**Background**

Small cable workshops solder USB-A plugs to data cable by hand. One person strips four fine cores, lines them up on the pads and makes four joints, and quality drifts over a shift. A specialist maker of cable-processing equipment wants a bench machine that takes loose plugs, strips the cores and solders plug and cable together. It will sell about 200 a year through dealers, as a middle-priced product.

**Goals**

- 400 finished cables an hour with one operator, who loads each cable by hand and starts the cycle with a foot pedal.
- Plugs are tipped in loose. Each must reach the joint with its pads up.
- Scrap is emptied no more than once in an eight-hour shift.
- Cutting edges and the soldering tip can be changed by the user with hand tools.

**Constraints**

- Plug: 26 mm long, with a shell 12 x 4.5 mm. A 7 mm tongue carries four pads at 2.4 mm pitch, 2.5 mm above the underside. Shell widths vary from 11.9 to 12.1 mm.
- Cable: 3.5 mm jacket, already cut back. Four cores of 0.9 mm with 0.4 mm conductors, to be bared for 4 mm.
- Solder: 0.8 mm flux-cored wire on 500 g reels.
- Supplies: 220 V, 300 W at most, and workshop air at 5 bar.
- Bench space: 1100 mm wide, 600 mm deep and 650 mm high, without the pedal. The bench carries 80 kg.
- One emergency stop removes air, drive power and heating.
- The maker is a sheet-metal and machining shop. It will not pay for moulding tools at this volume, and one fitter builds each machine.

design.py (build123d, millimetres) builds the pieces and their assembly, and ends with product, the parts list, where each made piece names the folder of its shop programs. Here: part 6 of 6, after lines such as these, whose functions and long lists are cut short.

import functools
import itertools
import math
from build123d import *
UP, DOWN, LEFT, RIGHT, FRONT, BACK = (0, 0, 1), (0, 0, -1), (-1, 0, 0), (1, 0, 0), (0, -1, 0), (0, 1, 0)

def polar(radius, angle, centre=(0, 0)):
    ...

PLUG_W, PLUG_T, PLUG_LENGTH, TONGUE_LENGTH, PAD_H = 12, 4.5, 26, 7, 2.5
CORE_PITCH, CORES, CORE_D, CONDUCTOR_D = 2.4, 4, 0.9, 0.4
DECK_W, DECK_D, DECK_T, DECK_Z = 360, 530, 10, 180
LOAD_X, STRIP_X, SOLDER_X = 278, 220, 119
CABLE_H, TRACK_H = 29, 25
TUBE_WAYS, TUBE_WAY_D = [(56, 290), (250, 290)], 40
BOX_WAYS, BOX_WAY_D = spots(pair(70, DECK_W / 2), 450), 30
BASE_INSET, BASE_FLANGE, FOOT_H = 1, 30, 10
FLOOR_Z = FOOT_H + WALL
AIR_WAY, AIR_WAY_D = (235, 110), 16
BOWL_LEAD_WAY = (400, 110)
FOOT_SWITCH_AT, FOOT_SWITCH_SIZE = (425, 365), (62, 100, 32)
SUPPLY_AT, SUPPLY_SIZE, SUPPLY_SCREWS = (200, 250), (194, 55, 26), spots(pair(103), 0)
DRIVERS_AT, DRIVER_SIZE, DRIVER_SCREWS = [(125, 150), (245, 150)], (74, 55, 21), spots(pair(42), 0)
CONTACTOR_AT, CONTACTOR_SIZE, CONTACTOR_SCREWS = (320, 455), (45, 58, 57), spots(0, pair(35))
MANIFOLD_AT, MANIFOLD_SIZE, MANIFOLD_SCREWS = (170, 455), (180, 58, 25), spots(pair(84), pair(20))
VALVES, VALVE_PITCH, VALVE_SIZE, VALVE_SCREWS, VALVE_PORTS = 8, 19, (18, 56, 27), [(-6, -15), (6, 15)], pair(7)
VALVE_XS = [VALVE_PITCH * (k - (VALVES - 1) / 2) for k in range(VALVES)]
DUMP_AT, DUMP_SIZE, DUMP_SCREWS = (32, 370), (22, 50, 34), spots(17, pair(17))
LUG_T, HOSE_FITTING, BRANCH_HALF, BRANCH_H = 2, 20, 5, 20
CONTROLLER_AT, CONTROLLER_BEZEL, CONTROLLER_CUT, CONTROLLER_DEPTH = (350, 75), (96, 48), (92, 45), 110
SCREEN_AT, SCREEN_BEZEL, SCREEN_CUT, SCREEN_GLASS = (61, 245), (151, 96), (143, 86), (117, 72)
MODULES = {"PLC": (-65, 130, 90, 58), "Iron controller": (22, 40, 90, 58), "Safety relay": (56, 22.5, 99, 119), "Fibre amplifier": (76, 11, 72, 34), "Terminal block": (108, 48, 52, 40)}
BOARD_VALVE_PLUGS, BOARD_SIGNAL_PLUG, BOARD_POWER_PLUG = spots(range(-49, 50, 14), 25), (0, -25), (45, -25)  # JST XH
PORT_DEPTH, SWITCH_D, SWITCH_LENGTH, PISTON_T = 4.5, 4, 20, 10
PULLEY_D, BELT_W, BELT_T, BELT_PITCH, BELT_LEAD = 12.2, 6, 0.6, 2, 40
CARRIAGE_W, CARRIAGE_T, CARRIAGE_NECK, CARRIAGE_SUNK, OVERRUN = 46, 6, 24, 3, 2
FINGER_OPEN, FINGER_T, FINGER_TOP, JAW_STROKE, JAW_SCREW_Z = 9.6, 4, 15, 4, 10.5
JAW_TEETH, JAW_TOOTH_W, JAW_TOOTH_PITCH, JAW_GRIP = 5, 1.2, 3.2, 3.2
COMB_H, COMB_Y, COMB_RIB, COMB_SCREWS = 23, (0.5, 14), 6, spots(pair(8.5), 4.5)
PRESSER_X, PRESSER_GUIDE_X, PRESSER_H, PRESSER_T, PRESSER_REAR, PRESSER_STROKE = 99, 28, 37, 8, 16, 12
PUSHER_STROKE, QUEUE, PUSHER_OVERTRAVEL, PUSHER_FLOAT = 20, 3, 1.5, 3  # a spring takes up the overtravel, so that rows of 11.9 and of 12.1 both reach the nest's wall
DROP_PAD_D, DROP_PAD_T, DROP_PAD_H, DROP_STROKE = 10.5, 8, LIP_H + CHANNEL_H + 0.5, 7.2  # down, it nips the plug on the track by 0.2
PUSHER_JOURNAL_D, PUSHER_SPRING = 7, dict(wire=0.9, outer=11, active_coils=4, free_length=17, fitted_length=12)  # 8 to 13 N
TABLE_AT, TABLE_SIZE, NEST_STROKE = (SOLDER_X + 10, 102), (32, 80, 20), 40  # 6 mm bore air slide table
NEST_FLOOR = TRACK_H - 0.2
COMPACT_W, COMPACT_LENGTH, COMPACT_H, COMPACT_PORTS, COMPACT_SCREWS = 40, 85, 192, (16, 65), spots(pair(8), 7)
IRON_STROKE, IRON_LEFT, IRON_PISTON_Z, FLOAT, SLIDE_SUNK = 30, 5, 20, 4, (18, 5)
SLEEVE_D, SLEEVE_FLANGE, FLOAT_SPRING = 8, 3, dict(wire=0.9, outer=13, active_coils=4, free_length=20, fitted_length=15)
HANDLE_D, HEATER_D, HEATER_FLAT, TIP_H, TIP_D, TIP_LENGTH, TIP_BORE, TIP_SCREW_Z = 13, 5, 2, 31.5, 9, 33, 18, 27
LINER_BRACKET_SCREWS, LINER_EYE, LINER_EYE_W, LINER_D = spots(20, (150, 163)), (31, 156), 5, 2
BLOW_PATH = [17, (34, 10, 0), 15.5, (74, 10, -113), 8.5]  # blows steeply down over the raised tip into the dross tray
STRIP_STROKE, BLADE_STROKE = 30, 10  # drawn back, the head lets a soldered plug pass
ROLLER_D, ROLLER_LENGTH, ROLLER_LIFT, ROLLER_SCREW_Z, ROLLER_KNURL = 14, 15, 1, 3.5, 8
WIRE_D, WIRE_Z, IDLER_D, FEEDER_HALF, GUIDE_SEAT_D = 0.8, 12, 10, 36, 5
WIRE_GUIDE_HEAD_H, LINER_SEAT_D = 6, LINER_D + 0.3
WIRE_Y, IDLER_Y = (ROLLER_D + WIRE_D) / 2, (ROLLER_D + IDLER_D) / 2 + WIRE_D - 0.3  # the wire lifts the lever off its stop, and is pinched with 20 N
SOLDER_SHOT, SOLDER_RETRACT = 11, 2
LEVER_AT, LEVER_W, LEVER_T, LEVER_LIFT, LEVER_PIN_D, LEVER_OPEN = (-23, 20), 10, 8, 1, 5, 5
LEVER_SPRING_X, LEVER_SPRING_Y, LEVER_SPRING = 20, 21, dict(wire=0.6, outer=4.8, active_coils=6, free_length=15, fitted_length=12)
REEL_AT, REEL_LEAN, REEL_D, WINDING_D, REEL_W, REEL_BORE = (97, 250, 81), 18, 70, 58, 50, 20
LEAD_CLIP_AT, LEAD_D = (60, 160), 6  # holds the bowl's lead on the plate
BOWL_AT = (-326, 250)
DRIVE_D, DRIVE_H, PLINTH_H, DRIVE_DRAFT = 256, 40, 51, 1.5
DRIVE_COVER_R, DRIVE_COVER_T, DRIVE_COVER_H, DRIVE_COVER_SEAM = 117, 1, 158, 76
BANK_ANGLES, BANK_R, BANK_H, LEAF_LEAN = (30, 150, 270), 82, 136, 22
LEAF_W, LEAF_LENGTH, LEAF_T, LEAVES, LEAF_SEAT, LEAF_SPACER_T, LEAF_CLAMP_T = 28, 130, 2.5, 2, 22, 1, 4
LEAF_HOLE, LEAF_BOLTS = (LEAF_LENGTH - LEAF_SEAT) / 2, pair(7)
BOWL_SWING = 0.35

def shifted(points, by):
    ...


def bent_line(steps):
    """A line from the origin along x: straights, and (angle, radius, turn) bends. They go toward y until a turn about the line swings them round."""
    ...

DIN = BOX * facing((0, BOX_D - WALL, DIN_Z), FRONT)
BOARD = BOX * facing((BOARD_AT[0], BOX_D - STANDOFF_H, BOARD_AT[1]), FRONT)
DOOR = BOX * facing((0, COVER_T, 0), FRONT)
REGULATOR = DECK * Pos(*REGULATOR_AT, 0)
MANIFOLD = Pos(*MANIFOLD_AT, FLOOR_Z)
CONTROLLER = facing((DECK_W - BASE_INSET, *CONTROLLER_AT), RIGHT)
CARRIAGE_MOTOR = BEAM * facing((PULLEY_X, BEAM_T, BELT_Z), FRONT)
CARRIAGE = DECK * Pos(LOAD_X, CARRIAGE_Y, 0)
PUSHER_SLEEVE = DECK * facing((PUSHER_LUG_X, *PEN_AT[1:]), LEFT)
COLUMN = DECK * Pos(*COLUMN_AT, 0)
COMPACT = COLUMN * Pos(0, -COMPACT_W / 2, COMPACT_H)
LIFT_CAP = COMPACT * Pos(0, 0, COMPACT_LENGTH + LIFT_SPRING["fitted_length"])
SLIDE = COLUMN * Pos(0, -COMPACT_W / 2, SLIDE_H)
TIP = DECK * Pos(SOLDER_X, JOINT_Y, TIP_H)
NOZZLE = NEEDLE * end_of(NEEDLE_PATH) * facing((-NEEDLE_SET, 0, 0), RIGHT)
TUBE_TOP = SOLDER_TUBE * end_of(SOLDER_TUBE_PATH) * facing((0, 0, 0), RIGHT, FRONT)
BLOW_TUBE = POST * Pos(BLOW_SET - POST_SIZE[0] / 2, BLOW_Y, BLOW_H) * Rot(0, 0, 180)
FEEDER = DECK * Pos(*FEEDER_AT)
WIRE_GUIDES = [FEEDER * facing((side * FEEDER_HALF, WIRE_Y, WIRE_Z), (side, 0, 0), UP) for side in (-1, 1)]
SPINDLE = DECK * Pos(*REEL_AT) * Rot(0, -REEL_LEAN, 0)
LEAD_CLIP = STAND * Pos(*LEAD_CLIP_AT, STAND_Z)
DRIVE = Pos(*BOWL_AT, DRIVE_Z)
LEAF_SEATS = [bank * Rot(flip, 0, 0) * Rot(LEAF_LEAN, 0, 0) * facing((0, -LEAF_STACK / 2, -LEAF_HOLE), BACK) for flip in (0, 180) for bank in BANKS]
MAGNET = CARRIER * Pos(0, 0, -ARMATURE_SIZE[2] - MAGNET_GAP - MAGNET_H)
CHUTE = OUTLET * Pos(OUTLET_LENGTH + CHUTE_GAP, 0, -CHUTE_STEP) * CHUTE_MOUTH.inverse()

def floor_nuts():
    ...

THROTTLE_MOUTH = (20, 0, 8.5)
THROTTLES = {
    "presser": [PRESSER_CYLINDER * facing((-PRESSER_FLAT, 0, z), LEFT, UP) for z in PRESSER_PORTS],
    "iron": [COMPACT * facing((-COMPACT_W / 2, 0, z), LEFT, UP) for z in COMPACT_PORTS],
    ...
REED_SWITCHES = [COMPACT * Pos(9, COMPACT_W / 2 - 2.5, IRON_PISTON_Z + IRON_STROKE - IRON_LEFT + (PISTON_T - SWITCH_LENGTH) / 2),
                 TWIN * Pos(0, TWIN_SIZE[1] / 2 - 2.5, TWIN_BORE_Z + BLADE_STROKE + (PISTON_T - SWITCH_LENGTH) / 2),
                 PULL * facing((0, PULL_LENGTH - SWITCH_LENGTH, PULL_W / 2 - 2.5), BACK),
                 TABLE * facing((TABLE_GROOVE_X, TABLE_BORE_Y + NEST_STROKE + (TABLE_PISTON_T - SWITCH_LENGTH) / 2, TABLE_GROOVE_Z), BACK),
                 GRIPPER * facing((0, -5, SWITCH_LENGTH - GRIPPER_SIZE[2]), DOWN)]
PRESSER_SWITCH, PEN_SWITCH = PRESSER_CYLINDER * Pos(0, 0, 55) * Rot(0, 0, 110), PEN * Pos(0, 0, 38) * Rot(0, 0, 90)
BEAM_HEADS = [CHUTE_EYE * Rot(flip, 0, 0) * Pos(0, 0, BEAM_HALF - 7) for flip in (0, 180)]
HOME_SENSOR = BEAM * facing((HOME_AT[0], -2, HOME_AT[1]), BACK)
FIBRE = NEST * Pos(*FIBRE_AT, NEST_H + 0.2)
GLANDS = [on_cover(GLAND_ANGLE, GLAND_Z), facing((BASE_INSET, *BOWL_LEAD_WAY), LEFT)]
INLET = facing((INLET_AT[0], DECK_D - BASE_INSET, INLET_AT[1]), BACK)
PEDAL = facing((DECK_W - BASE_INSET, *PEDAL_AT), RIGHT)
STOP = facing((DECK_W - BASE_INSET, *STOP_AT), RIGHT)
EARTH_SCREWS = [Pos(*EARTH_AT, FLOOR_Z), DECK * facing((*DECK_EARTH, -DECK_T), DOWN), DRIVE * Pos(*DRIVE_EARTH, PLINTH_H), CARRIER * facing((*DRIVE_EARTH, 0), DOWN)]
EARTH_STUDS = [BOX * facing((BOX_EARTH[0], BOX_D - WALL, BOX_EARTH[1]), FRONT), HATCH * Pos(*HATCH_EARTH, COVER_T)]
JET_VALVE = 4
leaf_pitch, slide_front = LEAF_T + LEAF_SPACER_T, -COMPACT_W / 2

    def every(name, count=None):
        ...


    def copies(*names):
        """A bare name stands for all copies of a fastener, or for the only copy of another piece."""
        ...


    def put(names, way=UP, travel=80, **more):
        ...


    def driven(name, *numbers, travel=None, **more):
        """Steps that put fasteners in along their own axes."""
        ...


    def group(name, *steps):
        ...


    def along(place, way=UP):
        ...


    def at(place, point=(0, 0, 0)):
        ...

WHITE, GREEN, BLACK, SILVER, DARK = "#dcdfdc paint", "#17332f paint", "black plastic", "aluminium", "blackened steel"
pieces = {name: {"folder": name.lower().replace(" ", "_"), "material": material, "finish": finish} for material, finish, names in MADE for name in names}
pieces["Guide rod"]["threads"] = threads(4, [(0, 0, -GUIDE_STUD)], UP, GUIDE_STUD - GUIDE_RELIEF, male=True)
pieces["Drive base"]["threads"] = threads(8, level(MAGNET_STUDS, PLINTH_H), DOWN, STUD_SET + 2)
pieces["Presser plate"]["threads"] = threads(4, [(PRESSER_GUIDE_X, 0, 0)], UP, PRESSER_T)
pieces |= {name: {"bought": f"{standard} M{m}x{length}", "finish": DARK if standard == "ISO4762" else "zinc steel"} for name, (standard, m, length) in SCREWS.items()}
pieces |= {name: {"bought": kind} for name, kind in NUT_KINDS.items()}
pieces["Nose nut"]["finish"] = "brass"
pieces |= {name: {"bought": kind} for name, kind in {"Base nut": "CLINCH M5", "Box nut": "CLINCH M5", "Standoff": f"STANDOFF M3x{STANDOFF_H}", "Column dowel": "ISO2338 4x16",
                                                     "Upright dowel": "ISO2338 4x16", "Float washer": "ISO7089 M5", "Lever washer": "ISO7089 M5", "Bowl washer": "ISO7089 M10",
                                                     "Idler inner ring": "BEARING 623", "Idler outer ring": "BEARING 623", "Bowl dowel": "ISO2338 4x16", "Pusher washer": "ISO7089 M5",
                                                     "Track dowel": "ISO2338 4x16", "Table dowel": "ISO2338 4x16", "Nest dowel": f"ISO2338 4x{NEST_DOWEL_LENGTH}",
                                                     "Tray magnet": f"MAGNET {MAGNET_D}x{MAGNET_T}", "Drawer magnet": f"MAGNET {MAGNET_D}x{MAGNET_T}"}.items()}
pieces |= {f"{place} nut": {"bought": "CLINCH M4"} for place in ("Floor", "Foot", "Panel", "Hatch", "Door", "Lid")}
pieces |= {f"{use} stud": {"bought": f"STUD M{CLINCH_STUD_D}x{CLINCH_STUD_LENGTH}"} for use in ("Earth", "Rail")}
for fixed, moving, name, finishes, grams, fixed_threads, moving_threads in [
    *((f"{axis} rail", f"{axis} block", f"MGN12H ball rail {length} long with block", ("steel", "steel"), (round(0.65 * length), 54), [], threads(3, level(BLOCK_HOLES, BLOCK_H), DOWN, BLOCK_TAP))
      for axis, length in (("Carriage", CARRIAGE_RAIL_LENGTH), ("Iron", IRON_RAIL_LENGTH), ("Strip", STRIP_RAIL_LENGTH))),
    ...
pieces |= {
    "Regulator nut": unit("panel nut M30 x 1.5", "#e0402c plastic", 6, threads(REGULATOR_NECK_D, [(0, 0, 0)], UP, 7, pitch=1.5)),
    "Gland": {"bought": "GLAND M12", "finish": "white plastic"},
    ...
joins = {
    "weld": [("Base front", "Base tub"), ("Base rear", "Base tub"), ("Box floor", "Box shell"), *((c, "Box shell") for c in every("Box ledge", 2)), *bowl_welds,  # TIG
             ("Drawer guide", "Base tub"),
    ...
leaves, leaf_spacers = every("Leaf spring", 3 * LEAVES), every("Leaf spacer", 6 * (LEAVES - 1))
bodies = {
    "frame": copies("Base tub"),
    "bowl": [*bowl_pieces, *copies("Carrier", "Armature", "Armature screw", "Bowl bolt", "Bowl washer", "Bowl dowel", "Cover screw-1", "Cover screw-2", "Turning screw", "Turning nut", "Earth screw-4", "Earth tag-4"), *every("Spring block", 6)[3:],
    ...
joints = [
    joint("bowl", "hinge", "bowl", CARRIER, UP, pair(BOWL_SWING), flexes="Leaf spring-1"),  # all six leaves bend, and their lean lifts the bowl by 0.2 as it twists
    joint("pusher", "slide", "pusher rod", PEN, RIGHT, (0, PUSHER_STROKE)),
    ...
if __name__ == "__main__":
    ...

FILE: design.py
    stops = [{"joint": name, "at": value, "between": copies(*between)} for name, value, between in [
        ("pusher", 0, ("Pusher rod", "Pusher cylinder")), ("pusher", PUSHER_STROKE, ("Pusher rod", "Pusher cylinder")),
        ("pusher float", 0, ("Pusher lug", "Pusher washer")), ("pusher float", PUSHER_FLOAT, ("Pusher lug", "Pusher sleeve")),
        ("drop pad", 0, ("Drop pad", "Drop cylinder")), ("drop pad", DROP_STROKE, ("Drop rod", "Drop cylinder")),
        ("nest", 0, ("Table slide", "Table body")), ("nest", NEST_STROKE, ("Table slide", "Table body")),
        ("carriage", SOLDER_X - LOAD_X - OVERRUN, ("Carriage plate", "End stop-1")), ("carriage", OVERRUN, ("Carriage plate", "End stop-2")),
        *((jaw_name, value, (f"Gripper finger-{k}", "Gripper")) for k, jaw_name in ((1, "left jaw"), (2, "right jaw")) for value in (0, JAW_STROKE)),
        ("strip pull", 0, ("Pull rod", "Pull cylinder")), ("strip pull", STRIP_STROKE, ("Pull rod", "Pull cylinder")),
        ("blades", 0, ("Blade rods", "Blade cylinder")), ("blades", BLADE_STROKE, ("Blade holder", "Blade stop screw-1")),
        ("presser", 0, ("Presser rod", "Presser cylinder")), ("presser", PRESSER_STROKE, ("Presser rod", "Presser cylinder")),
        ("iron", -IRON_LEFT, ("Iron rod", "Iron cylinder")), ("iron", IRON_STROKE - IRON_LEFT, ("Iron rod", "Iron cylinder")),
        ("iron float", 0, ("Iron slide", "Float washer")), ("iron float", FLOAT, ("Iron slide", "Float sleeve")),
        ("idler lever", 0, ("Idler lever", "Feeder plate"))]]
    # Air drives: rated at 0.5 MPa on the smaller piston face, peak at 0.8 MPa. The bowl rings at about 53 Hz on its leaves, and its controller is set just below that, at about 50 Hz.
    drives = [{"joint": name, "by": copies(*by), "rated": rated, "peak": peak, "speed": speed} for name, by, rated, peak, speed in [
        ("bowl", ("Bowl magnet", "Armature"), 6, 9, 110), ("pusher", ("Pusher cylinder", "Pusher rod"), 90, 145, 200), ("nest", ("Table body", "Table slide"), 21, 34, 200),
        ("carriage", ("Carriage motor", "Carriage rotor"), 47, 62, 400), ("left jaw", ("Gripper", "Gripper finger-1"), 11, 17, 100), ("right jaw", ("Gripper", "Gripper finger-2"), 11, 17, 100),
        ("strip pull", ("Pull cylinder", "Pull rod"), 86, 138, 100), ("blades", ("Blade cylinder", "Blade rods"), 150, 240, 150), ("presser", ("Presser cylinder", "Presser rod"), 86, 138, 100),
        ("iron", ("Iron cylinder", "Iron rod"), 206, 330, 150), ("drop pad", ("Drop cylinder", "Drop rod"), 10, 18, 150), ("solder feed", ("Feeder motor", "Feeder rotor"), 0.3, 0.4, 410)]]

    def leaf_stack(bank):
        """Leaves and spacers are stacked aside, and the bank is bolted to its two blocks."""
        way, steps = along(LEAF_SEATS[bank]), []
        for k in range(LEAVES):
            steps.append(put(leaves[LEAVES * bank + k], way, 30))
            if k < LEAVES - 1:
                steps.append(put([leaf_spacers[(LEAVES - 1) * bank + k], leaf_spacers[(LEAVES - 1) * (bank + 4) - 1 - k]], way, 30))
        back = along(LEAF_SEATS[bank + 3])
        return [*steps, put(f"Leaf clamp-{bank + 1}", way, 30), *driven("Leaf bolt", 2 * bank + 1, 2 * bank + 2), put(f"Leaf clamp-{bank + 4}", back, 30)]

    order = [
        put("Base tub"), {"put": every("Base nut", 4), "path": [[0, 0, -10], [0, -420, 0]]}, put(every("Floor nut", len(floor_nuts())), DOWN, 20), put(every("Foot nut", 4), UP, 20),
        group("front", put("Base front"), put(every("Panel nut", 4), BACK, 20)), group("rear", put("Base rear"), put(every("Hatch nut", 4), FRONT, 20)),
        put("Drawer guide", FRONT, 130), put("@front", FRONT), put("@rear", BACK), put(every("Base foot", 4), DOWN, 20),
        put(["Power supply", *every("Stepper driver", 2)], UP, 200), {"put": copies("Dump valve"), "path": [[15, 0, 0], [0, 0, 200]]},
        {"put": copies("Bowl contactor"), "path": [[-20, 0, 0], [0, 0, 200]]}, *driven("Unit screw", travel=200), put("Earth tag-1", UP, 200), *driven("Earth screw", 1),
        put("Manifold", UP, 200), *driven("Manifold screw"), put(every("Solenoid valve", VALVES), UP, 200), *driven("Valve screw"), put(["Port plug", "Branch fitting"], UP, 20),
        put("Mains inlet", BACK), put(["Stop button", "Pedal socket"], RIGHT), put("Bowl controller", RIGHT, 130), put("Air grommet", LEFT, 20), *driven("Gland", 2),
        *({"put": copies(name), "path": [way, [0, 0, 140]]} for name, way in (("Stop button nut", [-55, 0, 0]), ("Gland nut-3", [-55, 0, 0]))), {"put": copies("Gland nut-2"), "path": [[55, 0, 0], [0, 0, 100]]},

        group("carriage motor", put(["Carriage motor", "Carriage rotor"]), put("Drive pulley", FRONT, 40), *driven("Pulley set screw")),
        group("carriage drive", put("Guide beam"), put(["Carriage rail", "Carriage block"], FRONT), *driven("Carriage rail screw", *range(1, 7)),
              *driven("Carriage rail screw", 7, 8, 9, aside={"Carriage block-1": [-80, 0, 0]}),
              put(["Idler hub", "Idler pulley"], FRONT), *driven("Idler bolt"), *driven("Idler nut"),
              put(every("End stop", 2), FRONT), *driven("End stop screw"), put("Carriage plate", FRONT), *driven("Carriage screw"),
              put("Home nut", BACK), put("Home sensor", BACK),
              put(["Gripper", *every("Gripper finger", 2)], FRONT), *driven("Gripper screw"), put(every("Jaw", 2)), *driven("Jaw screw"), put("Comb"), *driven("Comb screw"),
              *driven("Throttle", 11, 12), *driven("Reed switch", 5, travel=30)),
        group("presser", put("Portal post"), put("Portal plate"), *driven("Portal screw"), put("Guide bush", DOWN, 30), *driven("Bush screw"),
              put(["Presser cylinder", "Presser rod", "Presser switch"]), *driven("Nose nut", travel=60),
              put("Presser lock nut", DOWN, 30), put("Presser plate", DOWN, 30), put("Guide rod"), put("Presser finger", BACK), *driven("Finger screw"), *driven("Throttle", 1, 2)),
        group("pusher", put("Pen bracket"), put(["Pusher cylinder", "Pusher rod", "Pusher switch"], LEFT), *(put(name, RIGHT, 30) for name in ("Pusher sleeve", "Pusher spring", "Pusher lug", "Pusher washer")),
              *driven("Pusher lock nut"), *driven("Throttle", 13, 14)),
        group("plug track", put("Plug track"), put(every("Track dowel", 2), DOWN), put("Pusher"), put("Pusher keeper"), *driven("Keeper screw")),
        group("escapement", put("Feed block"), put(["Drop cylinder", "Drop rod"]), put("Drop pad", DOWN, 30), *driven("Throttle", 16)),
        group("nest plate", put("Nest"), put(every("Nest dowel", 2), DOWN)),
        group("nest", put(["Table body", "Table slide"]), put("@nest plate"), *driven("Nest screw"), put("Nest cover"), *driven("Nest cover screw"), put(["Ball plunger", "Plug fibre"]), *driven("Plunger nut"),
              *driven("Reed switch", 4, travel=50), *driven("Throttle", 9, 10)),
        group("iron", put(["Handpiece", "Heater"]), put("Solder tip", DOWN), *driven("Tip set screw")),
        group("iron head", put("Iron column"), put(every("Column dowel", 2), DOWN), put(["Iron rail", "Iron block"], FRONT), *driven("Iron rail screw", 1, 4, 5),
              *driven("Iron rail screw", 2, 3, aside={"Iron block-1": [0, 0, 40]}), put("Liner bracket", FRONT), *driven("Liner bracket screw"), put("Liner grommet", FRONT, 20), put("Iron slide", FRONT),
              *driven("Upper slide screw", travel=50), *driven("Lower slide screw"), put("Float spring"), put("Float sleeve"), put(["Iron cylinder", "Iron rod"], FRONT), *driven("Compact screw"),
              put("Lift spring"), put("Lift cap"), *driven("Lift nut"),
              put("Float washer", DOWN), *driven("Float screw", travel=80), *driven("Throttle", 3, 4), *driven("Reed switch", 1, travel=50), put("Iron arm", LEFT), *driven("Arm screw"),
              put("@iron", FRONT), put("Iron cap", FRONT), *driven("Cap screw")),
        group("solder tube", put("Solder tube"), put("Solder nozzle", along(NOZZLE, DOWN), 30), put("Solder needle", along(NOZZLE, DOWN), 30), *driven("Needle set screw"),
              *driven("Liner set screw", 1), put("Tube clamp", along(TUBE_TOP), 30), *driven("Tube set screw")),
        group("nozzle post", put("Nozzle post"), *driven("Throttle", 15), put("@solder tube", FRONT), *driven("Swivel screw"), put("Blow tube", LEFT, 30)),
        group("upper blades", put(["Blade cylinder", "Blade rods"]), put("Blade holder", DOWN), *driven("Holder screw", travel=60),
              *(put(name, BACK) for name in ("Strip blade-2", "Blade spacer-1", "Trim blade", "Blade spacer-2")), *driven("Upper blade screw"), *driven("Throttle", 5, 6), *driven("Reed switch", 2, travel=30)),
        group("upright", put("Strip upright"), put(every("Upright dowel", 2), DOWN)),
        group("strip head", put("Strip base"), put([*every("Pillar", 2), *every("Pillar bush", 2)]), *driven("Blade stop nut"), *driven("Blade stop screw"), put("Length gauge", RIGHT), *driven("Gauge screw"),
              *(put(name, FRONT) for name in ("Blade shim", "Trim anvil", every("Blade pad", 2), "Strip blade-1", "Blade clamp")), *driven("Lower blade screw"), put("@upper blades"),
              put("@upright", UP, 170), *driven("Upright screw"), *driven("Twin screw")),
        group("drawer", put("Scrap drawer"), put("Drawer magnet", LEFT, 10)),
        group("pull", put("Pull bracket"), put(["Pull cylinder", "Pull rod"], BACK), *driven("Pull screw"), put("Pull lock nut", FRONT), *driven("Throttle", 7, 8), *driven("Reed switch", 3, travel=30)),
        group("solder feeder", put("Feeder plate"), put("Wire guide-1", LEFT), put("Wire guide-2", RIGHT), put(["Feeder motor", "Feeder rotor"], DOWN), *driven("Feeder motor screw", travel=12),
              put("Feed roller"), *driven("Roller set screw"), put("Lever washer"), put("Idler lever"), put("Lever pin"), put(["Idler inner ring", "Idler outer ring"]), *driven("Bearing screw"),
              put("Lever spring", BACK), *driven("Tension screw"), *driven("Liner set screw", 2), put("Feeder post", DOWN), *driven("Feeder screw")),
        group("reel stand", put("Reel bracket"), put("Reel spindle", along(SPINDLE)), *driven("Spindle screw")),
        group("rail units", put("DIN rail"), *(put(name, RIGHT, 350) for name in MODULES)),  # in service each clips on and off from the front
        group("hatch", put("Rear hatch"), put("Earth stud-2", BACK, 20), put("Earth tag-6", FRONT, 20), *driven("Earth nut", 2)),
        group("door", put("Box door"), put("Touch panel", FRONT)),
        group("box floor", put("Box floor"), put(every("Box nut", 4), UP, 20)),
        *(group(f"{side} ledge", put(f"Box ledge-{k + 1}"), put(every("Lid nut", 4)[2 * k:2 * k + 2], DOWN, 20)) for k, side in enumerate(("left", "right"))),
        group("control box", put("Box shell"), put([*every("Door nut", 4), *every("Standoff", 4), *every("Rail stud", 2), "Earth stud-1"], BACK, 20),
              put("@box floor", DOWN), put(["@left ledge", "@right ledge"]), put("Earth tag-5", FRONT, 20), *driven("Earth nut", 1), put("@rail units", FRONT, 160),
              *driven("Rail nut"), put("Valve board", FRONT, 160), *driven("Board screw"), put("@door", FRONT), *driven("Door screw"), put("Box top"), *driven("Lid screw")),
        group("chute cover", put("Chute cover"), put(every("Cover tab", 5)[2:], along(CHUTE))),
        group("chute", put("Chute floor"), put(["Chute front rail"], FRONT), put("Chute rear rail", BACK), put(["Track lug-3", "Track lug-4"], FRONT), put(["Sensor bracket", "Track lug-5"], BACK),
              put("@chute cover", along(CHUTE), 12), *driven("Cover screw", 3, 4, 5), *driven("Beam head", travel=30), *driven("Beam nut", travel=8), put("Chute post", BACK), *driven("Chute screw")),
        group("deck", put("Deck"), put(every("Deck grommet", 2)), put("Earth tag-2", DOWN, 20), *driven("Earth screw", 2), put("@carriage drive", DOWN, 120), *driven("Beam screw"),
              put([*every("Table dowel", 2), *every("Tray magnet", 2)], UP, 20), put("Scrap funnel", UP, 120), put("@plug track"), *driven("Track screw"), put("Track cover"), *driven("Track cover screw"),
              put("@chute", UP, 120), *driven("Chute post screw"), put("Dross tray", FRONT), put("@pusher", FRONT), *driven("Pen bracket screw"), *driven("Pusher screw"),
              put("@escapement"), *driven("Feed block screw"), put("@nest"), *driven("Table screw"),
              put(["Strip rail", "Strip block"]), *driven("Strip rail screw", 3, 4), *driven("Strip rail screw", 1, 2, aside={"Strip block-1": [0, 45, 0]}),
              put("@strip head", UP, 200), *driven("Strip base screw"), put("@pull", BACK), *driven("Pull bracket screw"),
              put("@iron head", UP, 400), *driven("Column screw"), put("@nozzle post", FRONT), *driven("Post screw"), put("@presser", FRONT), *driven("Portal foot screw"),
              put("@carriage motor", BACK), *driven("Carriage motor screw"), {"put": copies("Belt"), "in_place": "wound"}, {"put": copies("Belt clamp"), "path": [[0, 0, -2], [0, -60, 0]]}, *driven("Belt clamp screw"),
              put("@reel stand"), *driven("Reel bracket screw"), put("@solder feeder", UP, 200), *driven("Feeder foot screw"), put("Solder reel", along(SPINDLE)),
              put("Regulator plate", LEFT), *driven("Regulator screw"), put(["Regulator", "Filter bowl"], DOWN), put("Regulator nut"), put("@control box"), *driven("Box screw"), put(every("Box grommet", 2), DOWN)),
        put("@deck", UP, 200), *driven("Deck screw"), put("Front panel", FRONT), *driven("Panel screw"), put("@hatch", BACK), *driven("Hatch screw"), put("@drawer", RIGHT, 180),

        group("stand", put("Stand plate"), *driven("Leg", travel=230), *driven("Leg nut", 5, 6, 7, 8, travel=70), *driven("Leg nut", 1, 2, 3, 4, travel=160), put(every("Leg foot", 4), DOWN),
              put("Lead clip"), *driven("Clip screw")),
        group("carrier", put("Carrier"), put("Bowl dowel"), put(["Armature", *every("Spring block", 6)[3:]], DOWN), *driven("Armature screw"), *driven("Spring block screw", *range(7, 13)),
              put("Earth tag-4", DOWN, 20), *driven("Earth screw", 4)),
        group("drive cover", put("Drive cover"), *driven("Gland", 1), *driven("Gland nut", 1)),
        group("outlet cover", put("Outlet cover"), put(["Cover tab-1", "Cover tab-2"])),
        group("outlet", put("Outlet floor"), put("Outlet rail", FRONT), put("Outlet inner rail", BACK), put("Track lug-2", FRONT)),
        group("bowl", put("Bowl floor"), put("Bowl hub"), put("Bowl cone"), put("Bowl wall", UP, 120), put("Bowl spiral", UP, 120), put("Height wiper"), put("Exit shelf"),
              put(["Exit guard", "Exit deflector"]), put("Pan wall", UP, 120),
              put("Pan end", UP, 120), put([*every("Track rib", 2), "Canted rib"]), *map(put, ("Outer track", "Selector rail", "Sorted track", "Outer fence", "Sorted fence", "Inner guide", "Tongue wiper")),
              *driven("Turning nut"), *driven("Turning screw"),
              put("@outlet"), put("Track lug-1", FRONT), put("@outlet cover"), *driven("Cover screw", 1, 2)),
        group("bowl feeder", put("Drive base"), put(every("Isolator", 3), DOWN), put("Earth tag-3"), *driven("Earth screw", 3),
              put(every("Spring block", 3)), *driven("Spring block screw", *range(1, 7)), *driven("Jack stud"),
              put(every("Jack nut")[:4], UP, 100), put(every("Jack nut")[4:8]), put("Bowl magnet"), put(every("Jack nut")[8:], UP, 25), *(s for bank in range(3) for s in leaf_stack(bank)),
              put("@carrier"), *driven("Leaf bolt", *range(7, 13)), put("@drive cover", UP, 200), *driven("Drive cover screw"), put("@bowl"), put("Bowl washer"), *driven("Bowl bolt"),
              put("@stand", DOWN), *driven("Isolator screw")),
        put("@bowl feeder", LEFT, 200), put("Foot switch")]

    def via(point, way=None, body="frame"):
        return {"body": body, "at": Vector(point), "way": way and Vector(way)}

    def port(place, point, way, body="frame"):
        return via(at(place, point), along(place, way), body)

    def cable(d, finish, *points):
        """A smooth run through the points; those that name no direction take it from their neighbours."""
        points = [p if isinstance(p, dict) else via(p) for p in points]
        chords = [(b["at"] - a["at"]).normalized() for a, b in zip(points, points[1:])]
        ways = [(p["way"] or before + after).normalized() for p, before, after in zip(points, chords[:1] + chords, chords + chords[-1:])]
        return {"d": d, "finish": finish, "through": [[p["body"], [round(v, 1) for v in p["at"]], [round(v, 3) for v in way]] for p, way in zip(points, ways)]}

    def cores(*points):
        """A red and a black wire side by side."""
        points = [p if isinstance(p, dict) else via(p) for p in points]
        return [cable(CORE, colour, *(p | {"at": p["at"] + Vector(1, 1, 0) * side * CORE / 3} for p in points)) for side, colour in ((-1, "red plastic"), (1, BLACK))]

    def throttle_port(name, k, body="frame"):
        return port(THROTTLES[name][k], THROTTLE_MOUTH, RIGHT, body)

    def through_deck(hole, place, way=DOWN):
        """In at one face of the deck and out at the other, so far from the hole's middle."""
        x, y = shifted([place], hole)[0]
        return [via((x, y, z), way) for z in (DECK_Z + 5, DECK_Z - DECK_T - 5)[::-way[2]]]

    def to_valve(valve, k, side=None, place=None, branch=0, arch=55):
        top = FLOOR_Z + MANIFOLD_SIZE[2] + VALVE_SIZE[2] + 14 + BRANCH_H * abs(branch)
        x, y = MANIFOLD_AT[0] + VALVE_XS[valve] + BRANCH_HALF * branch, MANIFOLD_AT[1] + VALVE_PORTS[k]
        return [*(through_deck(TUBE_WAYS[side], place) if place else []), via((x, y - arch, top + 30 + 6 * k), BACK), via((x, y, top), DOWN)]

    def clamp_loop(k, start):
        """From the carriage down in a loop that rolls in front of the scrap drawer, and along the floor to the rear."""
        y, z = 16 + 6 * k, FLOOR_Z + 6
        return [start, via((start["at"].X - 4, y, 85), DOWN, "carriage"), via((200, y, z), LEFT), via((115, y, z), LEFT), via((60 + 5 * k, 80, z), BACK), via((60 + 5 * k, 280, z), BACK)]

    def terminal(name, x=0, top=False, way=UP):
        middle, _, height, depth = MODULES[name]
        return via(at(DIN, (middle + x, height / 2 if top else -height / 2, depth - 22)), way)

    def to_box(side, place, name, x):
        return [*through_deck(BOX_WAYS[side], place, UP), terminal(name, x)]

    def from_box(side, place, name, x):
        return [terminal(name, x, way=DOWN), *through_deck(BOX_WAYS[side], place)]

    def on_unit(middle, size, offset, way=DOWN):
        return via((middle[0] + offset[0], middle[1] + offset[1], FLOOR_Z + size[2] + 8), way)

    def round_cover(angle, z, r=DRIVE_COVER_R + 4):
        return via((*polar(r, angle, BOWL_AT), z), (*polar(1, angle + 90), 0))

    def hose_loop(front, rear, top, bottom):
        """One turn of the supply hose, which hangs over the regulator's plate."""
        return [via((front, 92, 165), UP), via(((front + rear) / 2, 152, top), BACK), via((rear, 204, 165), DOWN), via(((front + rear) / 2, 140, bottom), FRONT)]

    def reed(k, body="frame", in_groove=0):
        return port(REED_SWITCHES[k], (0, 0, SWITCH_LENGTH + in_groove), UP, body)

    BLUE, ORANGE, RED, LEAD, GREY, EARTH = "#27b4d6 plastic", "#f2803a plastic", "#f2503c plastic", "black rubber", "grey plastic", "#9bb52a plastic"
    TUBE, CORE, SENSOR, SIGNAL, POWER, MAINS, HOSE = 4, 1.4, 2.5, 3, 4.5, LEAD_D, 8
    board_plug = lambda x, y, way: via(at(BOARD, (x, y, 12)), way)
    earth = lambda place, angle, way: port(place, (*polar(5.6, angle), 2), way)
    mains = lambda x, z: port(INLET, (x, z, -24), DOWN)
    controller = lambda x, way: via(at(CONTROLLER, (x, 0, -CONTROLLER_DEPTH)), way)
    contactor = lambda x, y, way=DOWN: on_unit(CONTACTOR_AT, CONTACTOR_SIZE, (x, y), way)
    dump_port = lambda side: via((DUMP_AT[0], DUMP_AT[1] + side * (DUMP_SIZE[1] / 2 + HOSE_FITTING), FLOOR_Z + MANIFOLD_SIZE[2] / 2), BACK)
    # Air: 0.5 MPa from the supply hose through the filter-regulator and the dump valve to eight 5/2 valves (pusher, presser, nest, iron, jet, clamp, blades, pull); the jet's second port is plugged.
    #   The line that draws the pusher back also sends the drop pad down.
    # 220 V, 4 A fuse and two-pole switch in the inlet: power supply (1.1 A) and, through both poles of the bowl contactor, the bowl controller (1.5 A), which drives the bowl magnet (0.5 A).
    # The earth goes to its screw in the base, and on to the deck, the control box, the hatch, the bowl drive (in its lead), the bowl (a braid to its carrier) and the tip (in the handpiece's cord).
    # 24 V 8.3 A from the power supply to the terminal block, 6.5 A at most in use. Behind its 2 A fuse: PLC, touch panel, fibre amplifier and sensors (0.7 A).
    # 24 V switched by the safety relay, which the stop button opens and the touch panel resets. First contact, 5 A fuse: iron controller (3.8 A, cord with thermocouple).
    #   Second contact, 3 A fuse: two stepper drivers (1.5 A a phase, 0.5 A each from the rail; carriage motor, feeder motor), valve board (eight coils of 0.1 A)
    #   and dump valve (0.13 A, vents when off). Third contact: the bowl contactor's coil (0.13 A); its mirror contact lies in the relay's reset loop.
    # PLC inputs: seven reed switches, home sensor, chute beam, plug fibre, pedal, safety relay, heater ready. Outputs: valve board (8), step and direction (4), bowl run, reset.
    cables = [
        # Air tubes
        cable(TUBE, BLUE, throttle_port("iron", 1), (104, 115, 482), (74, 140, 460), (54, 160, 420), (23, 180, 378), (-8, 200, 330), (-17, 228, 268), (18, 266, 232), *to_valve(3, 0, 0, (-9, -9))),
        cable(TUBE, ORANGE, throttle_port("iron", 0), (106, 113, 432), (69, 140, 423), (47, 163, 403), (20, 184, 373), (-13, 204, 326), (-21, 232, 263), (14, 271, 228), *to_valve(3, 1, 0, (-12, -3))),
        cable(TUBE, BLUE, throttle_port("presser", 1), (70, 52, 408), (53, 85, 411), (28, 150, 387), (-6, 195, 328), (-13, 226, 264), (22, 262, 228), *to_valve(1, 0, 0, (-4, -12))),
        cable(TUBE, ORANGE, throttle_port("presser", 0), (74, 37, 335), (60, 55, 371), (42, 95, 388), (24, 150, 379), (-11, 198, 322), (-18, 232, 256), (14, 276, 222), *to_valve(1, 1, 0, (-12, 3))),
        cable(TUBE, BLUE, throttle_port("pusher", 0), (58, 94, 310), (34, 130, 327), (14, 170, 297), (16, 222, 232), (42, 258, 210), *to_valve(0, 0, 0, (2, -12), branch=-1)),
        cable(TUBE, BLUE, throttle_port("drop", 0), (54, 150, 250), (54, 190, 240), (56, 236, 220), *to_valve(0, 0, 0, (0, 0.5), branch=1)),
        cable(TUBE, ORANGE, throttle_port("pusher", 1), via((-26, 108, 242), BACK), via((-8, 140, 262), BACK), (12, 176, 262), (21, 222, 226), (47, 256, 210), *to_valve(0, 1, 0, (7, -9), arch=28)),
        cable(TUBE, BLUE, throttle_port("nest", 0), (96, 196, 243), (64, 214, 260), (44, 250, 254), *to_valve(2, 0, 0, (-6, -3))),
        cable(TUBE, ORANGE, throttle_port("nest", 1), (108, 197, 243), (74, 213, 256), (52, 250, 248), *to_valve(2, 1, 0, (0, -5))),
        cable(TUBE, BLUE, throttle_port("jet", 0), via((185, 104, 232), BACK), via((188, 140, 228), BACK), (194, 185, 222), (200, 240, 228), (226, 274, 226), *to_valve(JET_VALVE, 0, 1, (-10, 0))),
        cable(TUBE, BLUE, throttle_port("blades", 1, "strip head"), via((251, 70, 421), body="strip head"), (251, 110, 445), (247, 170, 407), (254, 235, 315), *to_valve(6, 0, 1, (-3, -10))),
        cable(TUBE, ORANGE, throttle_port("blades", 0, "strip head"), via((260, 48, 372), body="strip head"), via((260, 64, 417), body="strip head"), (256, 110, 441), (252, 170, 404), (259, 235, 312),
              *to_valve(6, 1, 1, (3, -10))),
        cable(TUBE, BLUE, throttle_port("pull", 0), (264, 212, 238), (298, 196, 214), (330, 200, 214), (352, 228, 228), (338, 268, 243), (290, 286, 230), *to_valve(7, 0, 1, (10, -4))),
        cable(TUBE, ORANGE, throttle_port("pull", 1), (262, 246, 240), (294, 210, 220), (326, 206, 219), (346, 230, 232), (335, 271, 247), (288, 292, 235), *to_valve(7, 1, 1, (10, 3))),
        *(cable(TUBE, colour, *clamp_loop(k, throttle_port("clamp", k, "carriage")), *to_valve(5, k)) for k, colour in enumerate((BLUE, ORANGE))),
        cable(HOSE, RED, (-10, 92, 54), (-13, 96, 84), *hose_loop(-5, -5, 246, 66), *hose_loop(-13, -9, 254, 58), *hose_loop(-21, -17, 250, 70)[:1], via((-14, 152, 263), BACK), via((-18, 228, 205), DOWN),
              port(REGULATOR, (0, 36, -20), FRONT)),
        cable(HOSE, RED, port(REGULATOR, (0, -36, -20), FRONT), via((-30, 84, 128), DOWN), via((-22, 150, 48), BACK), (-42, 208, 84), via((BASE_INSET - 8, *AIR_WAY), RIGHT), via((BASE_INSET + 8, *AIR_WAY), RIGHT),
              via((DUMP_AT[0] + 20, AIR_WAY[0] + 22, 80)), dump_port(-1)),
        cable(HOSE, RED, dump_port(1), port(MANIFOLD, (-MANIFOLD_SIZE[0] / 2 - 14, 0, MANIFOLD_SIZE[2] / 2), RIGHT)),
        # Solder wire, and its liner from the feeder to the nozzle
        cable(WIRE_D, "tin", port(SPINDLE, (0, -WINDING_D / 2, 28), RIGHT), port(WIRE_GUIDES[0], (0, 0, WIRE_GUIDE_HEAD_H + 2), DOWN), port(FEEDER, (FEEDER_HALF, WIRE_Y, WIRE_Z), RIGHT)),
        cable(LINER_D, "white plastic", port(FEEDER, (FEEDER_HALF, WIRE_Y, WIRE_Z), RIGHT), port(WIRE_GUIDES[1], (0, 0, WIRE_GUIDE_HEAD_H), UP), via((236, 198, 312), FRONT),
              *(port(COLUMN, (LINER_EYE[0], y, LINER_EYE[1]), FRONT) for y in (18, -8)), (182, 82, 340), port(TUBE_TOP, (0, 0, 0), DOWN)),
        # Mains, earth and bowl
        cable(MAINS, LEAD, mains(-6, 0), via((284, 420, 108), FRONT), via((286, 315, 108), FRONT), on_unit(SUPPLY_AT, SUPPLY_SIZE, (88, 14))),
        cable(MAINS, LEAD, mains(6, -16), contactor(-8, 16)),
        cable(MAINS, LEAD, contactor(-10, -18, UP), via((285, 432, 100), LEFT), via((247, 428, 92), LEFT), via((222, 404, 82), FRONT), controller(30, RIGHT)),
        cable(SIGNAL, EARTH, mains(0, 12), (288, 484, 45), earth(EARTH_SCREWS[0], 270, DOWN)),
        cable(SIGNAL, EARTH, earth(EARTH_SCREWS[0], 0, UP), (276, 492, 100), (226, 424, 140), earth(EARTH_SCREWS[1], 0, DOWN)),
        cable(SIGNAL, EARTH, earth(EARTH_SCREWS[0], 180, UP), (268, 488, 110), *through_deck(BOX_WAYS[1], (9, -1), UP), (266, 486, 216), earth(EARTH_STUDS[0], 180, DOWN)),
        cable(SIGNAL, EARTH, earth(EARTH_SCREWS[0], 90, UP), (270, 510, 60), (256, 506, 110), earth(EARTH_STUDS[1], 0, DOWN)),
        cable(SIGNAL, EARTH, port(MAGNET, (8, -28, 30), FRONT), earth(EARTH_SCREWS[2], 180, DOWN)),
        cable(SIGNAL, EARTH, earth(EARTH_SCREWS[2], 0, UP), port(DRIVE, (*polar(92, -36), PLINTH_H + BANK_H / 2), UP), port(EARTH_SCREWS[3], (5.6, 0, 2), DOWN, "bowl")),

        cable(MAINS, LEAD, controller(14, LEFT), via((110, 385, 92), LEFT), via((BASE_INSET + 30, *BOWL_LEAD_WAY), LEFT), port(GLANDS[1], (0, 0, 24), UP)),
        cable(MAINS, LEAD, port(GLANDS[0], (0, 0, 20), UP), (-276, 104, 320), round_cover(-42, 302, 130), round_cover(0, 282), round_cover(45, 276), round_cover(90, 286), round_cover(135, 300),
              round_cover(180, 317), round_cover(225, 334), round_cover(270, 338), round_cover(315, 313, 124), round_cover(350, 280, 130), round_cover(30, 264, 130), round_cover(75, 250, 134), (-345, 398, 205),
              *(port(LEAD_CLIP, (x, 10, MAINS / 2 + 0.8), RIGHT) for x in (-30, 30)), via((-155, 398, 172), RIGHT), via((-80, 400, 118)), port(GLANDS[1], (0, 0, 24), DOWN)),
        cable(MAINS, LEAD, port(GLANDS[0], (0, 0, 20), DOWN), port(GLANDS[0], (0, 0, -12), DOWN), port(MAGNET, (0, -28, 30), BACK)),
        # 24 V and control
        cable(POWER, LEAD, on_unit(SUPPLY_AT, SUPPLY_SIZE, (88, -14), UP), via((276, 330, 122), BACK), *to_box(1, (7, 4), "Terminal block", 12)),
        cable(POWER, LEAD, terminal("Terminal block", -12, True), terminal("Safety relay", 4, True, DOWN)),
        cable(POWER, LEAD, terminal("Safety relay", -5, True), via(at(DIN, (37, 70, 38)), LEFT), terminal("Iron controller", -8, True, DOWN)),
        cable(SIGNAL, GREY, terminal("Terminal block", 0, True), via(at(DIN, (50, 84, 28)), LEFT), terminal("PLC", 58, True, DOWN)),
        cable(SIGNAL, GREY, terminal("Terminal block", 12, True), via(at(DOOR, (SCREEN_AT[0] + 40, SCREEN_AT[1] - SCREEN_CUT[1] / 2, -22)), UP)),
        cable(SIGNAL, GREY, terminal("PLC", 50, True), via(at(DOOR, (SCREEN_AT[0] - 20, SCREEN_AT[1] - SCREEN_CUT[1] / 2, -22)), UP)),
        cable(SIGNAL, GREY, terminal("Fibre amplifier", 0, True), via(at(DIN, (30, 78, 18)), LEFT), terminal("PLC", 42, True, DOWN)),
        cable(SIGNAL, GREY, terminal("Safety relay", 9, True), via(at(DIN, (20, 100, 36)), LEFT), board_plug(*BOARD_POWER_PLUG, BACK)),
        cable(POWER, GREY, terminal("PLC", -10, True), via(at(BOARD, (0, -45, 38)), UP), board_plug(*BOARD_SIGNAL_PLUG, BACK)),
        *cores(port(STOP, (0, 0, -34), DOWN), via((300, 165, 125), BACK), via((290, 380, 135), BACK), *to_box(1, (6, -5), "Safety relay", 6)),
        cable(MAINS, LEAD, port(PEDAL, (0, 0, 8), UP), (424, 440, 138), (453, 440, 106), (462, 446, 64), (444, 456, 18), via((FOOT_SWITCH_AT[0], FOOT_SWITCH_AT[1] + FOOT_SWITCH_SIZE[1] / 2 - 2, 6), FRONT)),
        *cores(port(PEDAL, (0, 0, -12), DOWN), (290, 442, 138), *to_box(1, (-3, 8), "PLC", 60)),
        cable(POWER, GREY, *from_box(1, (-6, 8), "Safety relay", -10), (280, 456, 124), contactor(10, -4)),
        cable(SIGNAL, GREY, *from_box(0, (10, 3), "PLC", 54), (170, 410, 136), via((205, 345, 90), FRONT), controller(-30, RIGHT)),
        cable(SIGNAL, GREY, terminal("Safety relay", 0, True), via(at(DIN, (20, 92, 46)), LEFT), terminal("PLC", 26, True, DOWN)),
        cable(SIGNAL, GREY, terminal("Iron controller", 10, True), via(at(DIN, (0, 64, 26)), LEFT), terminal("PLC", 34, True, DOWN)),
        *cores(*from_box(1, (-8, 3), "Safety relay", -7), (180, 428, 146), (70, 384, 122), on_unit(DUMP_AT, DUMP_SIZE, (0, 18))),
        *(cable(POWER, GREY, *from_box(1, (x, -7), "Safety relay", x), via((278 + x, 300, 112), FRONT), (middle[0] + 24, 176, 92), on_unit(middle, DRIVER_SIZE, (20, -21))) for middle, x in zip(DRIVERS_AT, (-5, 0))),
        *(cable(SIGNAL, GREY, *from_box(0, (8, y), "PLC", 46 + y), via((150, 320, 146 + y), FRONT), (middle[0] - 2, 180, 112), on_unit(middle, DRIVER_SIZE, (0, -21))) for middle, y in zip(DRIVERS_AT, (0, 5))),
        *(core for k, x in enumerate(VALVE_XS) for core in cores(
            board_plug(*BOARD_VALVE_PLUGS[k], FRONT), via(at(BOARD, (BOARD_VALVE_PLUGS[k][0], -10, 50)), DOWN), via((104 + 3 * k, 450, 280), DOWN), *through_deck(BOX_WAYS[0], (3 * (k % 4) - 5, 3 * (k // 4) + 2)),
            (108 + 16 * k, 480, 126), via((MANIFOLD_AT[0] + x, MANIFOLD_AT[1] + VALVE_SIZE[1] / 2 + 20, FLOOR_Z + MANIFOLD_SIZE[2] + VALVE_SIZE[2] + 10), DOWN))),
        # Motors and iron
        cable(POWER, LEAD, on_unit(DRIVERS_AT[0], DRIVER_SIZE, (-20, -21), UP), (82, 112, 62), port(CARRIAGE_MOTOR, (0, -26, -35.5), BACK)),
        cable(POWER, LEAD, on_unit(DRIVERS_AT[1], DRIVER_SIZE, (-20, -21), UP), (240, 215, 100), (242, 282, 124), *through_deck(TUBE_WAYS[1], (-8, 6), UP), (232, 262, 240), port(FEEDER, (26, 0, -41.5), LEFT)),
        cable(5, LEAD, port(TIP, (0, 0, 272), UP, "iron slide"), via((110, 78, 500), body="iron slide"), (103, 102, 472), (98, 130, 415), (99, 160, 341), (86, 190, 240), (68, 250, 214),
              *through_deck(TUBE_WAYS[0], (9, -2)), (140, 370, 140), *to_box(1, (0, 0), "Iron controller", 0)),
        # Sensors
        cable(SENSOR, LEAD, port(BEAM_HEADS[0], (0, 0, 37), UP), (-26, 112, 416), (-32, 122, 360), (-33, 136, 322), (2, 158, 284), (6, 186, 270), (24, 255, 215), *through_deck(TUBE_WAYS[0], (-9, 9)), *to_box(0, (-9, 0), "PLC", -48)),
        cable(SENSOR, LEAD, port(BEAM_HEADS[1], (0, 0, 37), UP), (-138, 112, 334), (-112, 120, 327), (-52, 136, 328), (0, 162, 281), (10, 190, 266), (28, 255, 212), *through_deck(TUBE_WAYS[0], (-5, 12)), *to_box(0, (-8, -4), "PLC", -42)),
        cable(SENSOR, LEAD, port(PRESSER_SWITCH, (12, 0, -10), DOWN), (84, 66, 300), (76, 130, 262), (62, 240, 206), *through_deck(TUBE_WAYS[0], (0, 12)), *to_box(0, (-5, -8), "PLC", -36)),
        cable(SENSOR, LEAD, port(PEN_SWITCH, (12, 0, 10), UP), (0, 80, 212), (-8, 112, 202), (-7, 146, 198), (22, 160, 226), (40, 174, 256), (40, 196, 225), (46, 250, 200), *through_deck(TUBE_WAYS[0], (-5, 5)), *to_box(0, (-1, -9), "PLC", -30)),
        cable(SENSOR, LEAD, reed(0), reed(0, in_groove=23), via((164, 134, 466), BACK), (146, 152, 380), (140, 176, 262), (100, 215, 200), *through_deck(TUBE_WAYS[0], (5, 11)), *to_box(0, (3, -9), "PLC", -24)),
        cable(SENSOR, LEAD, reed(3), (108, 186, 189), (82, 236, 192), *through_deck(TUBE_WAYS[0], (10, 6)), *to_box(0, (7, -6), "PLC", -18)),
        cable(2.2, LEAD, port(FIBRE, (0, 0, 15.5), UP, "nest"), via((112, 140, 262), body="nest"), (100, 180, 232), (76, 232, 204), *through_deck(TUBE_WAYS[0], (4, 4)), (150, 380, 146), *to_box(1, (2, 8), "Fibre amplifier", 0)),
        cable(SENSOR, LEAD, reed(1, "strip head"), reed(1, "strip head", in_groove=6), via((220, 86, 376), BACK, "strip head"), (232, 150, 340), (244, 240, 262), *through_deck(TUBE_WAYS[1], (0, -3)), *to_box(0, (-3, -4), "PLC", 12)),
        cable(SENSOR, LEAD, reed(2), (228, 298, 210), *through_deck(TUBE_WAYS[1], (-3, 11)), *to_box(0, (1, -4), "PLC", 18)),
        cable(SENSOR, LEAD, *clamp_loop(2, reed(4, "carriage")), (96, 400, 120), *to_box(0, (4, -3), "PLC", 24)),
        cable(SENSOR, LEAD, port(HOME_SENSOR, (0, 0, 50), UP), (282, 220, 140), (190, 370, 148), *to_box(0, (4, 9), "PLC", 30))]

    def feed(length):
        """The turns that so much solder wire asks of the rollers and the reel."""
        return {name: round(360 * length / (math.pi * d)) for name, d in (("solder feed", ROLLER_D), ("idler roller", IDLER_D), ("reel", -WINDING_D))}

    product = {
        "name": "Automatic plug-to-wire soldering machine with bowl feeder",
        "yearly": 200,
        "pieces": pieces,
        "bodies": bodies,
        "joins": [[*copies(*both), kind] for kind, pairs in joins.items() for both in pairs],
        "joints": joints,
        "stops": stops,
        "drives": drives,
        "couples": [{"follows": "drive pulley", "drive": "carriage", "ratio": 360 / BELT_LEAD, "between": copies("Drive pulley", "Belt clamp"), "belt": "Belt-1"},
                    {"follows": "idler pulley", "drive": "drive pulley", "between": copies("Idler pulley", "Drive pulley"), "belt": "Belt-1"}],
        "springs": [{"copy": "Float spring-1", "from": ["iron slide", at(SLIDE)], "to": ["iron rod", at(SLIDE, (0, 0, FLOAT_SPRING["fitted_length"]))]},
                    {"copy": "Lift spring-1", "from": ["frame", at(COMPACT, (0, 0, COMPACT_LENGTH))], "to": ["iron rod", at(LIFT_CAP)]},
                    {"copy": "Pusher spring-1", "from": ["pusher", at(PUSHER_SLEEVE)], "to": ["pusher rod", at(PUSHER_SLEEVE, (0, 0, PUSHER_SPRING["fitted_length"]))]},
                    {"copy": "Lever spring-1", "from": ["idler lever", at(FEEDER, (LEVER_SPRING_X, LEVER_SPRING_Y, LEVER_LIFT + LEVER_T / 2))],
                     "to": ["frame", at(FEEDER, (LEVER_SPRING_X, LEVER_SPRING_Y + LEVER_SPRING["fitted_length"], LEVER_LIFT + LEVER_T / 2))]},
                    *({"copy": leaves[LEAVES * bank + k], "from": ["frame", at(seat, (0, 0, LEAF_T / 2 + k * leaf_pitch))], "to": ["bowl", at(seat, (0, -2 * LEAF_HOLE, LEAF_T / 2 + k * leaf_pitch))]}
                      for bank, seat in enumerate(LEAF_SEATS[:3]) for k in range(LEAVES))],
        "tools": [{"on": "Solder tip-1", "at": at(TIP), "payload_kg": 0.02}, {"on": "Comb-1", "at": at(CARRIAGE, (0, COMB_Y[1], CABLE_H)), "payload_kg": 0.1}],
        "cables": cables,
        "order": order,
        "show": [{"move": {"iron": IRON_STROKE - IRON_LEFT, "presser": PRESSER_STROKE, "left jaw": JAW_GRIP, "right jaw": JAW_GRIP, "drop pad": DROP_STROKE, "bowl": BOWL_SWING}, "seconds": 0.4},  # the cores lie in the comb, against the gauge
                 {"move": {"strip pull": STRIP_STROKE, "bowl": -BOWL_SWING}, "seconds": 0.4},
                 {"move": {"carriage": STRIP_X - LOAD_X, "bowl": BOWL_SWING}, "seconds": 0.3},
                 {"move": {"strip pull": 0, "bowl": -BOWL_SWING}, "seconds": 0.4},
                 {"move": {"blades": BLADE_STROKE, "bowl": BOWL_SWING}, "seconds": 0.2},
                 {"move": {"strip pull": STRIP_STROKE, "bowl": 0}, "seconds": 0.4},
                 {"move": {"blades": 0, "carriage": SOLDER_X - LOAD_X}, "seconds": 0.5},
                 {"move": {"nest": NEST_STROKE}, "seconds": 0.3},
                 {"move": {"presser": 0, **feed(SOLDER_SHOT)}, "seconds": 0.4},  # the wire runs out level, 3 above the four cores
                 {"move": {"iron": -IRON_LEFT, "iron float": round(NEST_FLOOR + PAD_H + CONDUCTOR_D - TIP_H + IRON_LEFT, 1)}, "seconds": 0.6},  # the four teeth meet it together and take it down to the pads
                 {"move": {"iron": IRON_STROKE - IRON_LEFT, "iron float": 0}, "seconds": 0.3},
                 {"move": {"presser": PRESSER_STROKE, **feed(SOLDER_SHOT - SOLDER_RETRACT)}, "seconds": 0.2},  # the wire's end has frozen before it is drawn back
                 {"move": {"nest": 0}, "seconds": 0.3},
                 {"move": {"carriage": 0}, "seconds": 0.6},
                 {"move": {"left jaw": 0, "right jaw": 0, "pusher": PUSHER_STROKE, "pusher float": PUSHER_OVERTRAVEL, "drop pad": 0}, "seconds": 0.4},  # the finished cable lifts straight out at the load station
                 {"move": {"pusher": 0, "pusher float": 0, "drop pad": DROP_STROKE}, "seconds": 0.3},
                 {"move": {"strip pull": 0, "iron": 0, "presser": 0, "drop pad": 0}, "seconds": 0.4}],
        "spec": {"grams": 60000,
                 "volts": 220, "watts": 300, "hot": {"Heater-1": 380, "Solder tip-1": 350},
                 "flows": [{"of": "air", "bar": 5, "in": at(THROTTLES["jet"][0], Vector(THROTTLE_MOUTH) - Vector(2, 0, 0)), "out": at(BLOW_TUBE, tuple(bent_line(BLOW_PATH) @ 0.97)), "bore": 1.8}]},
        "beside": copies("Foot switch")}
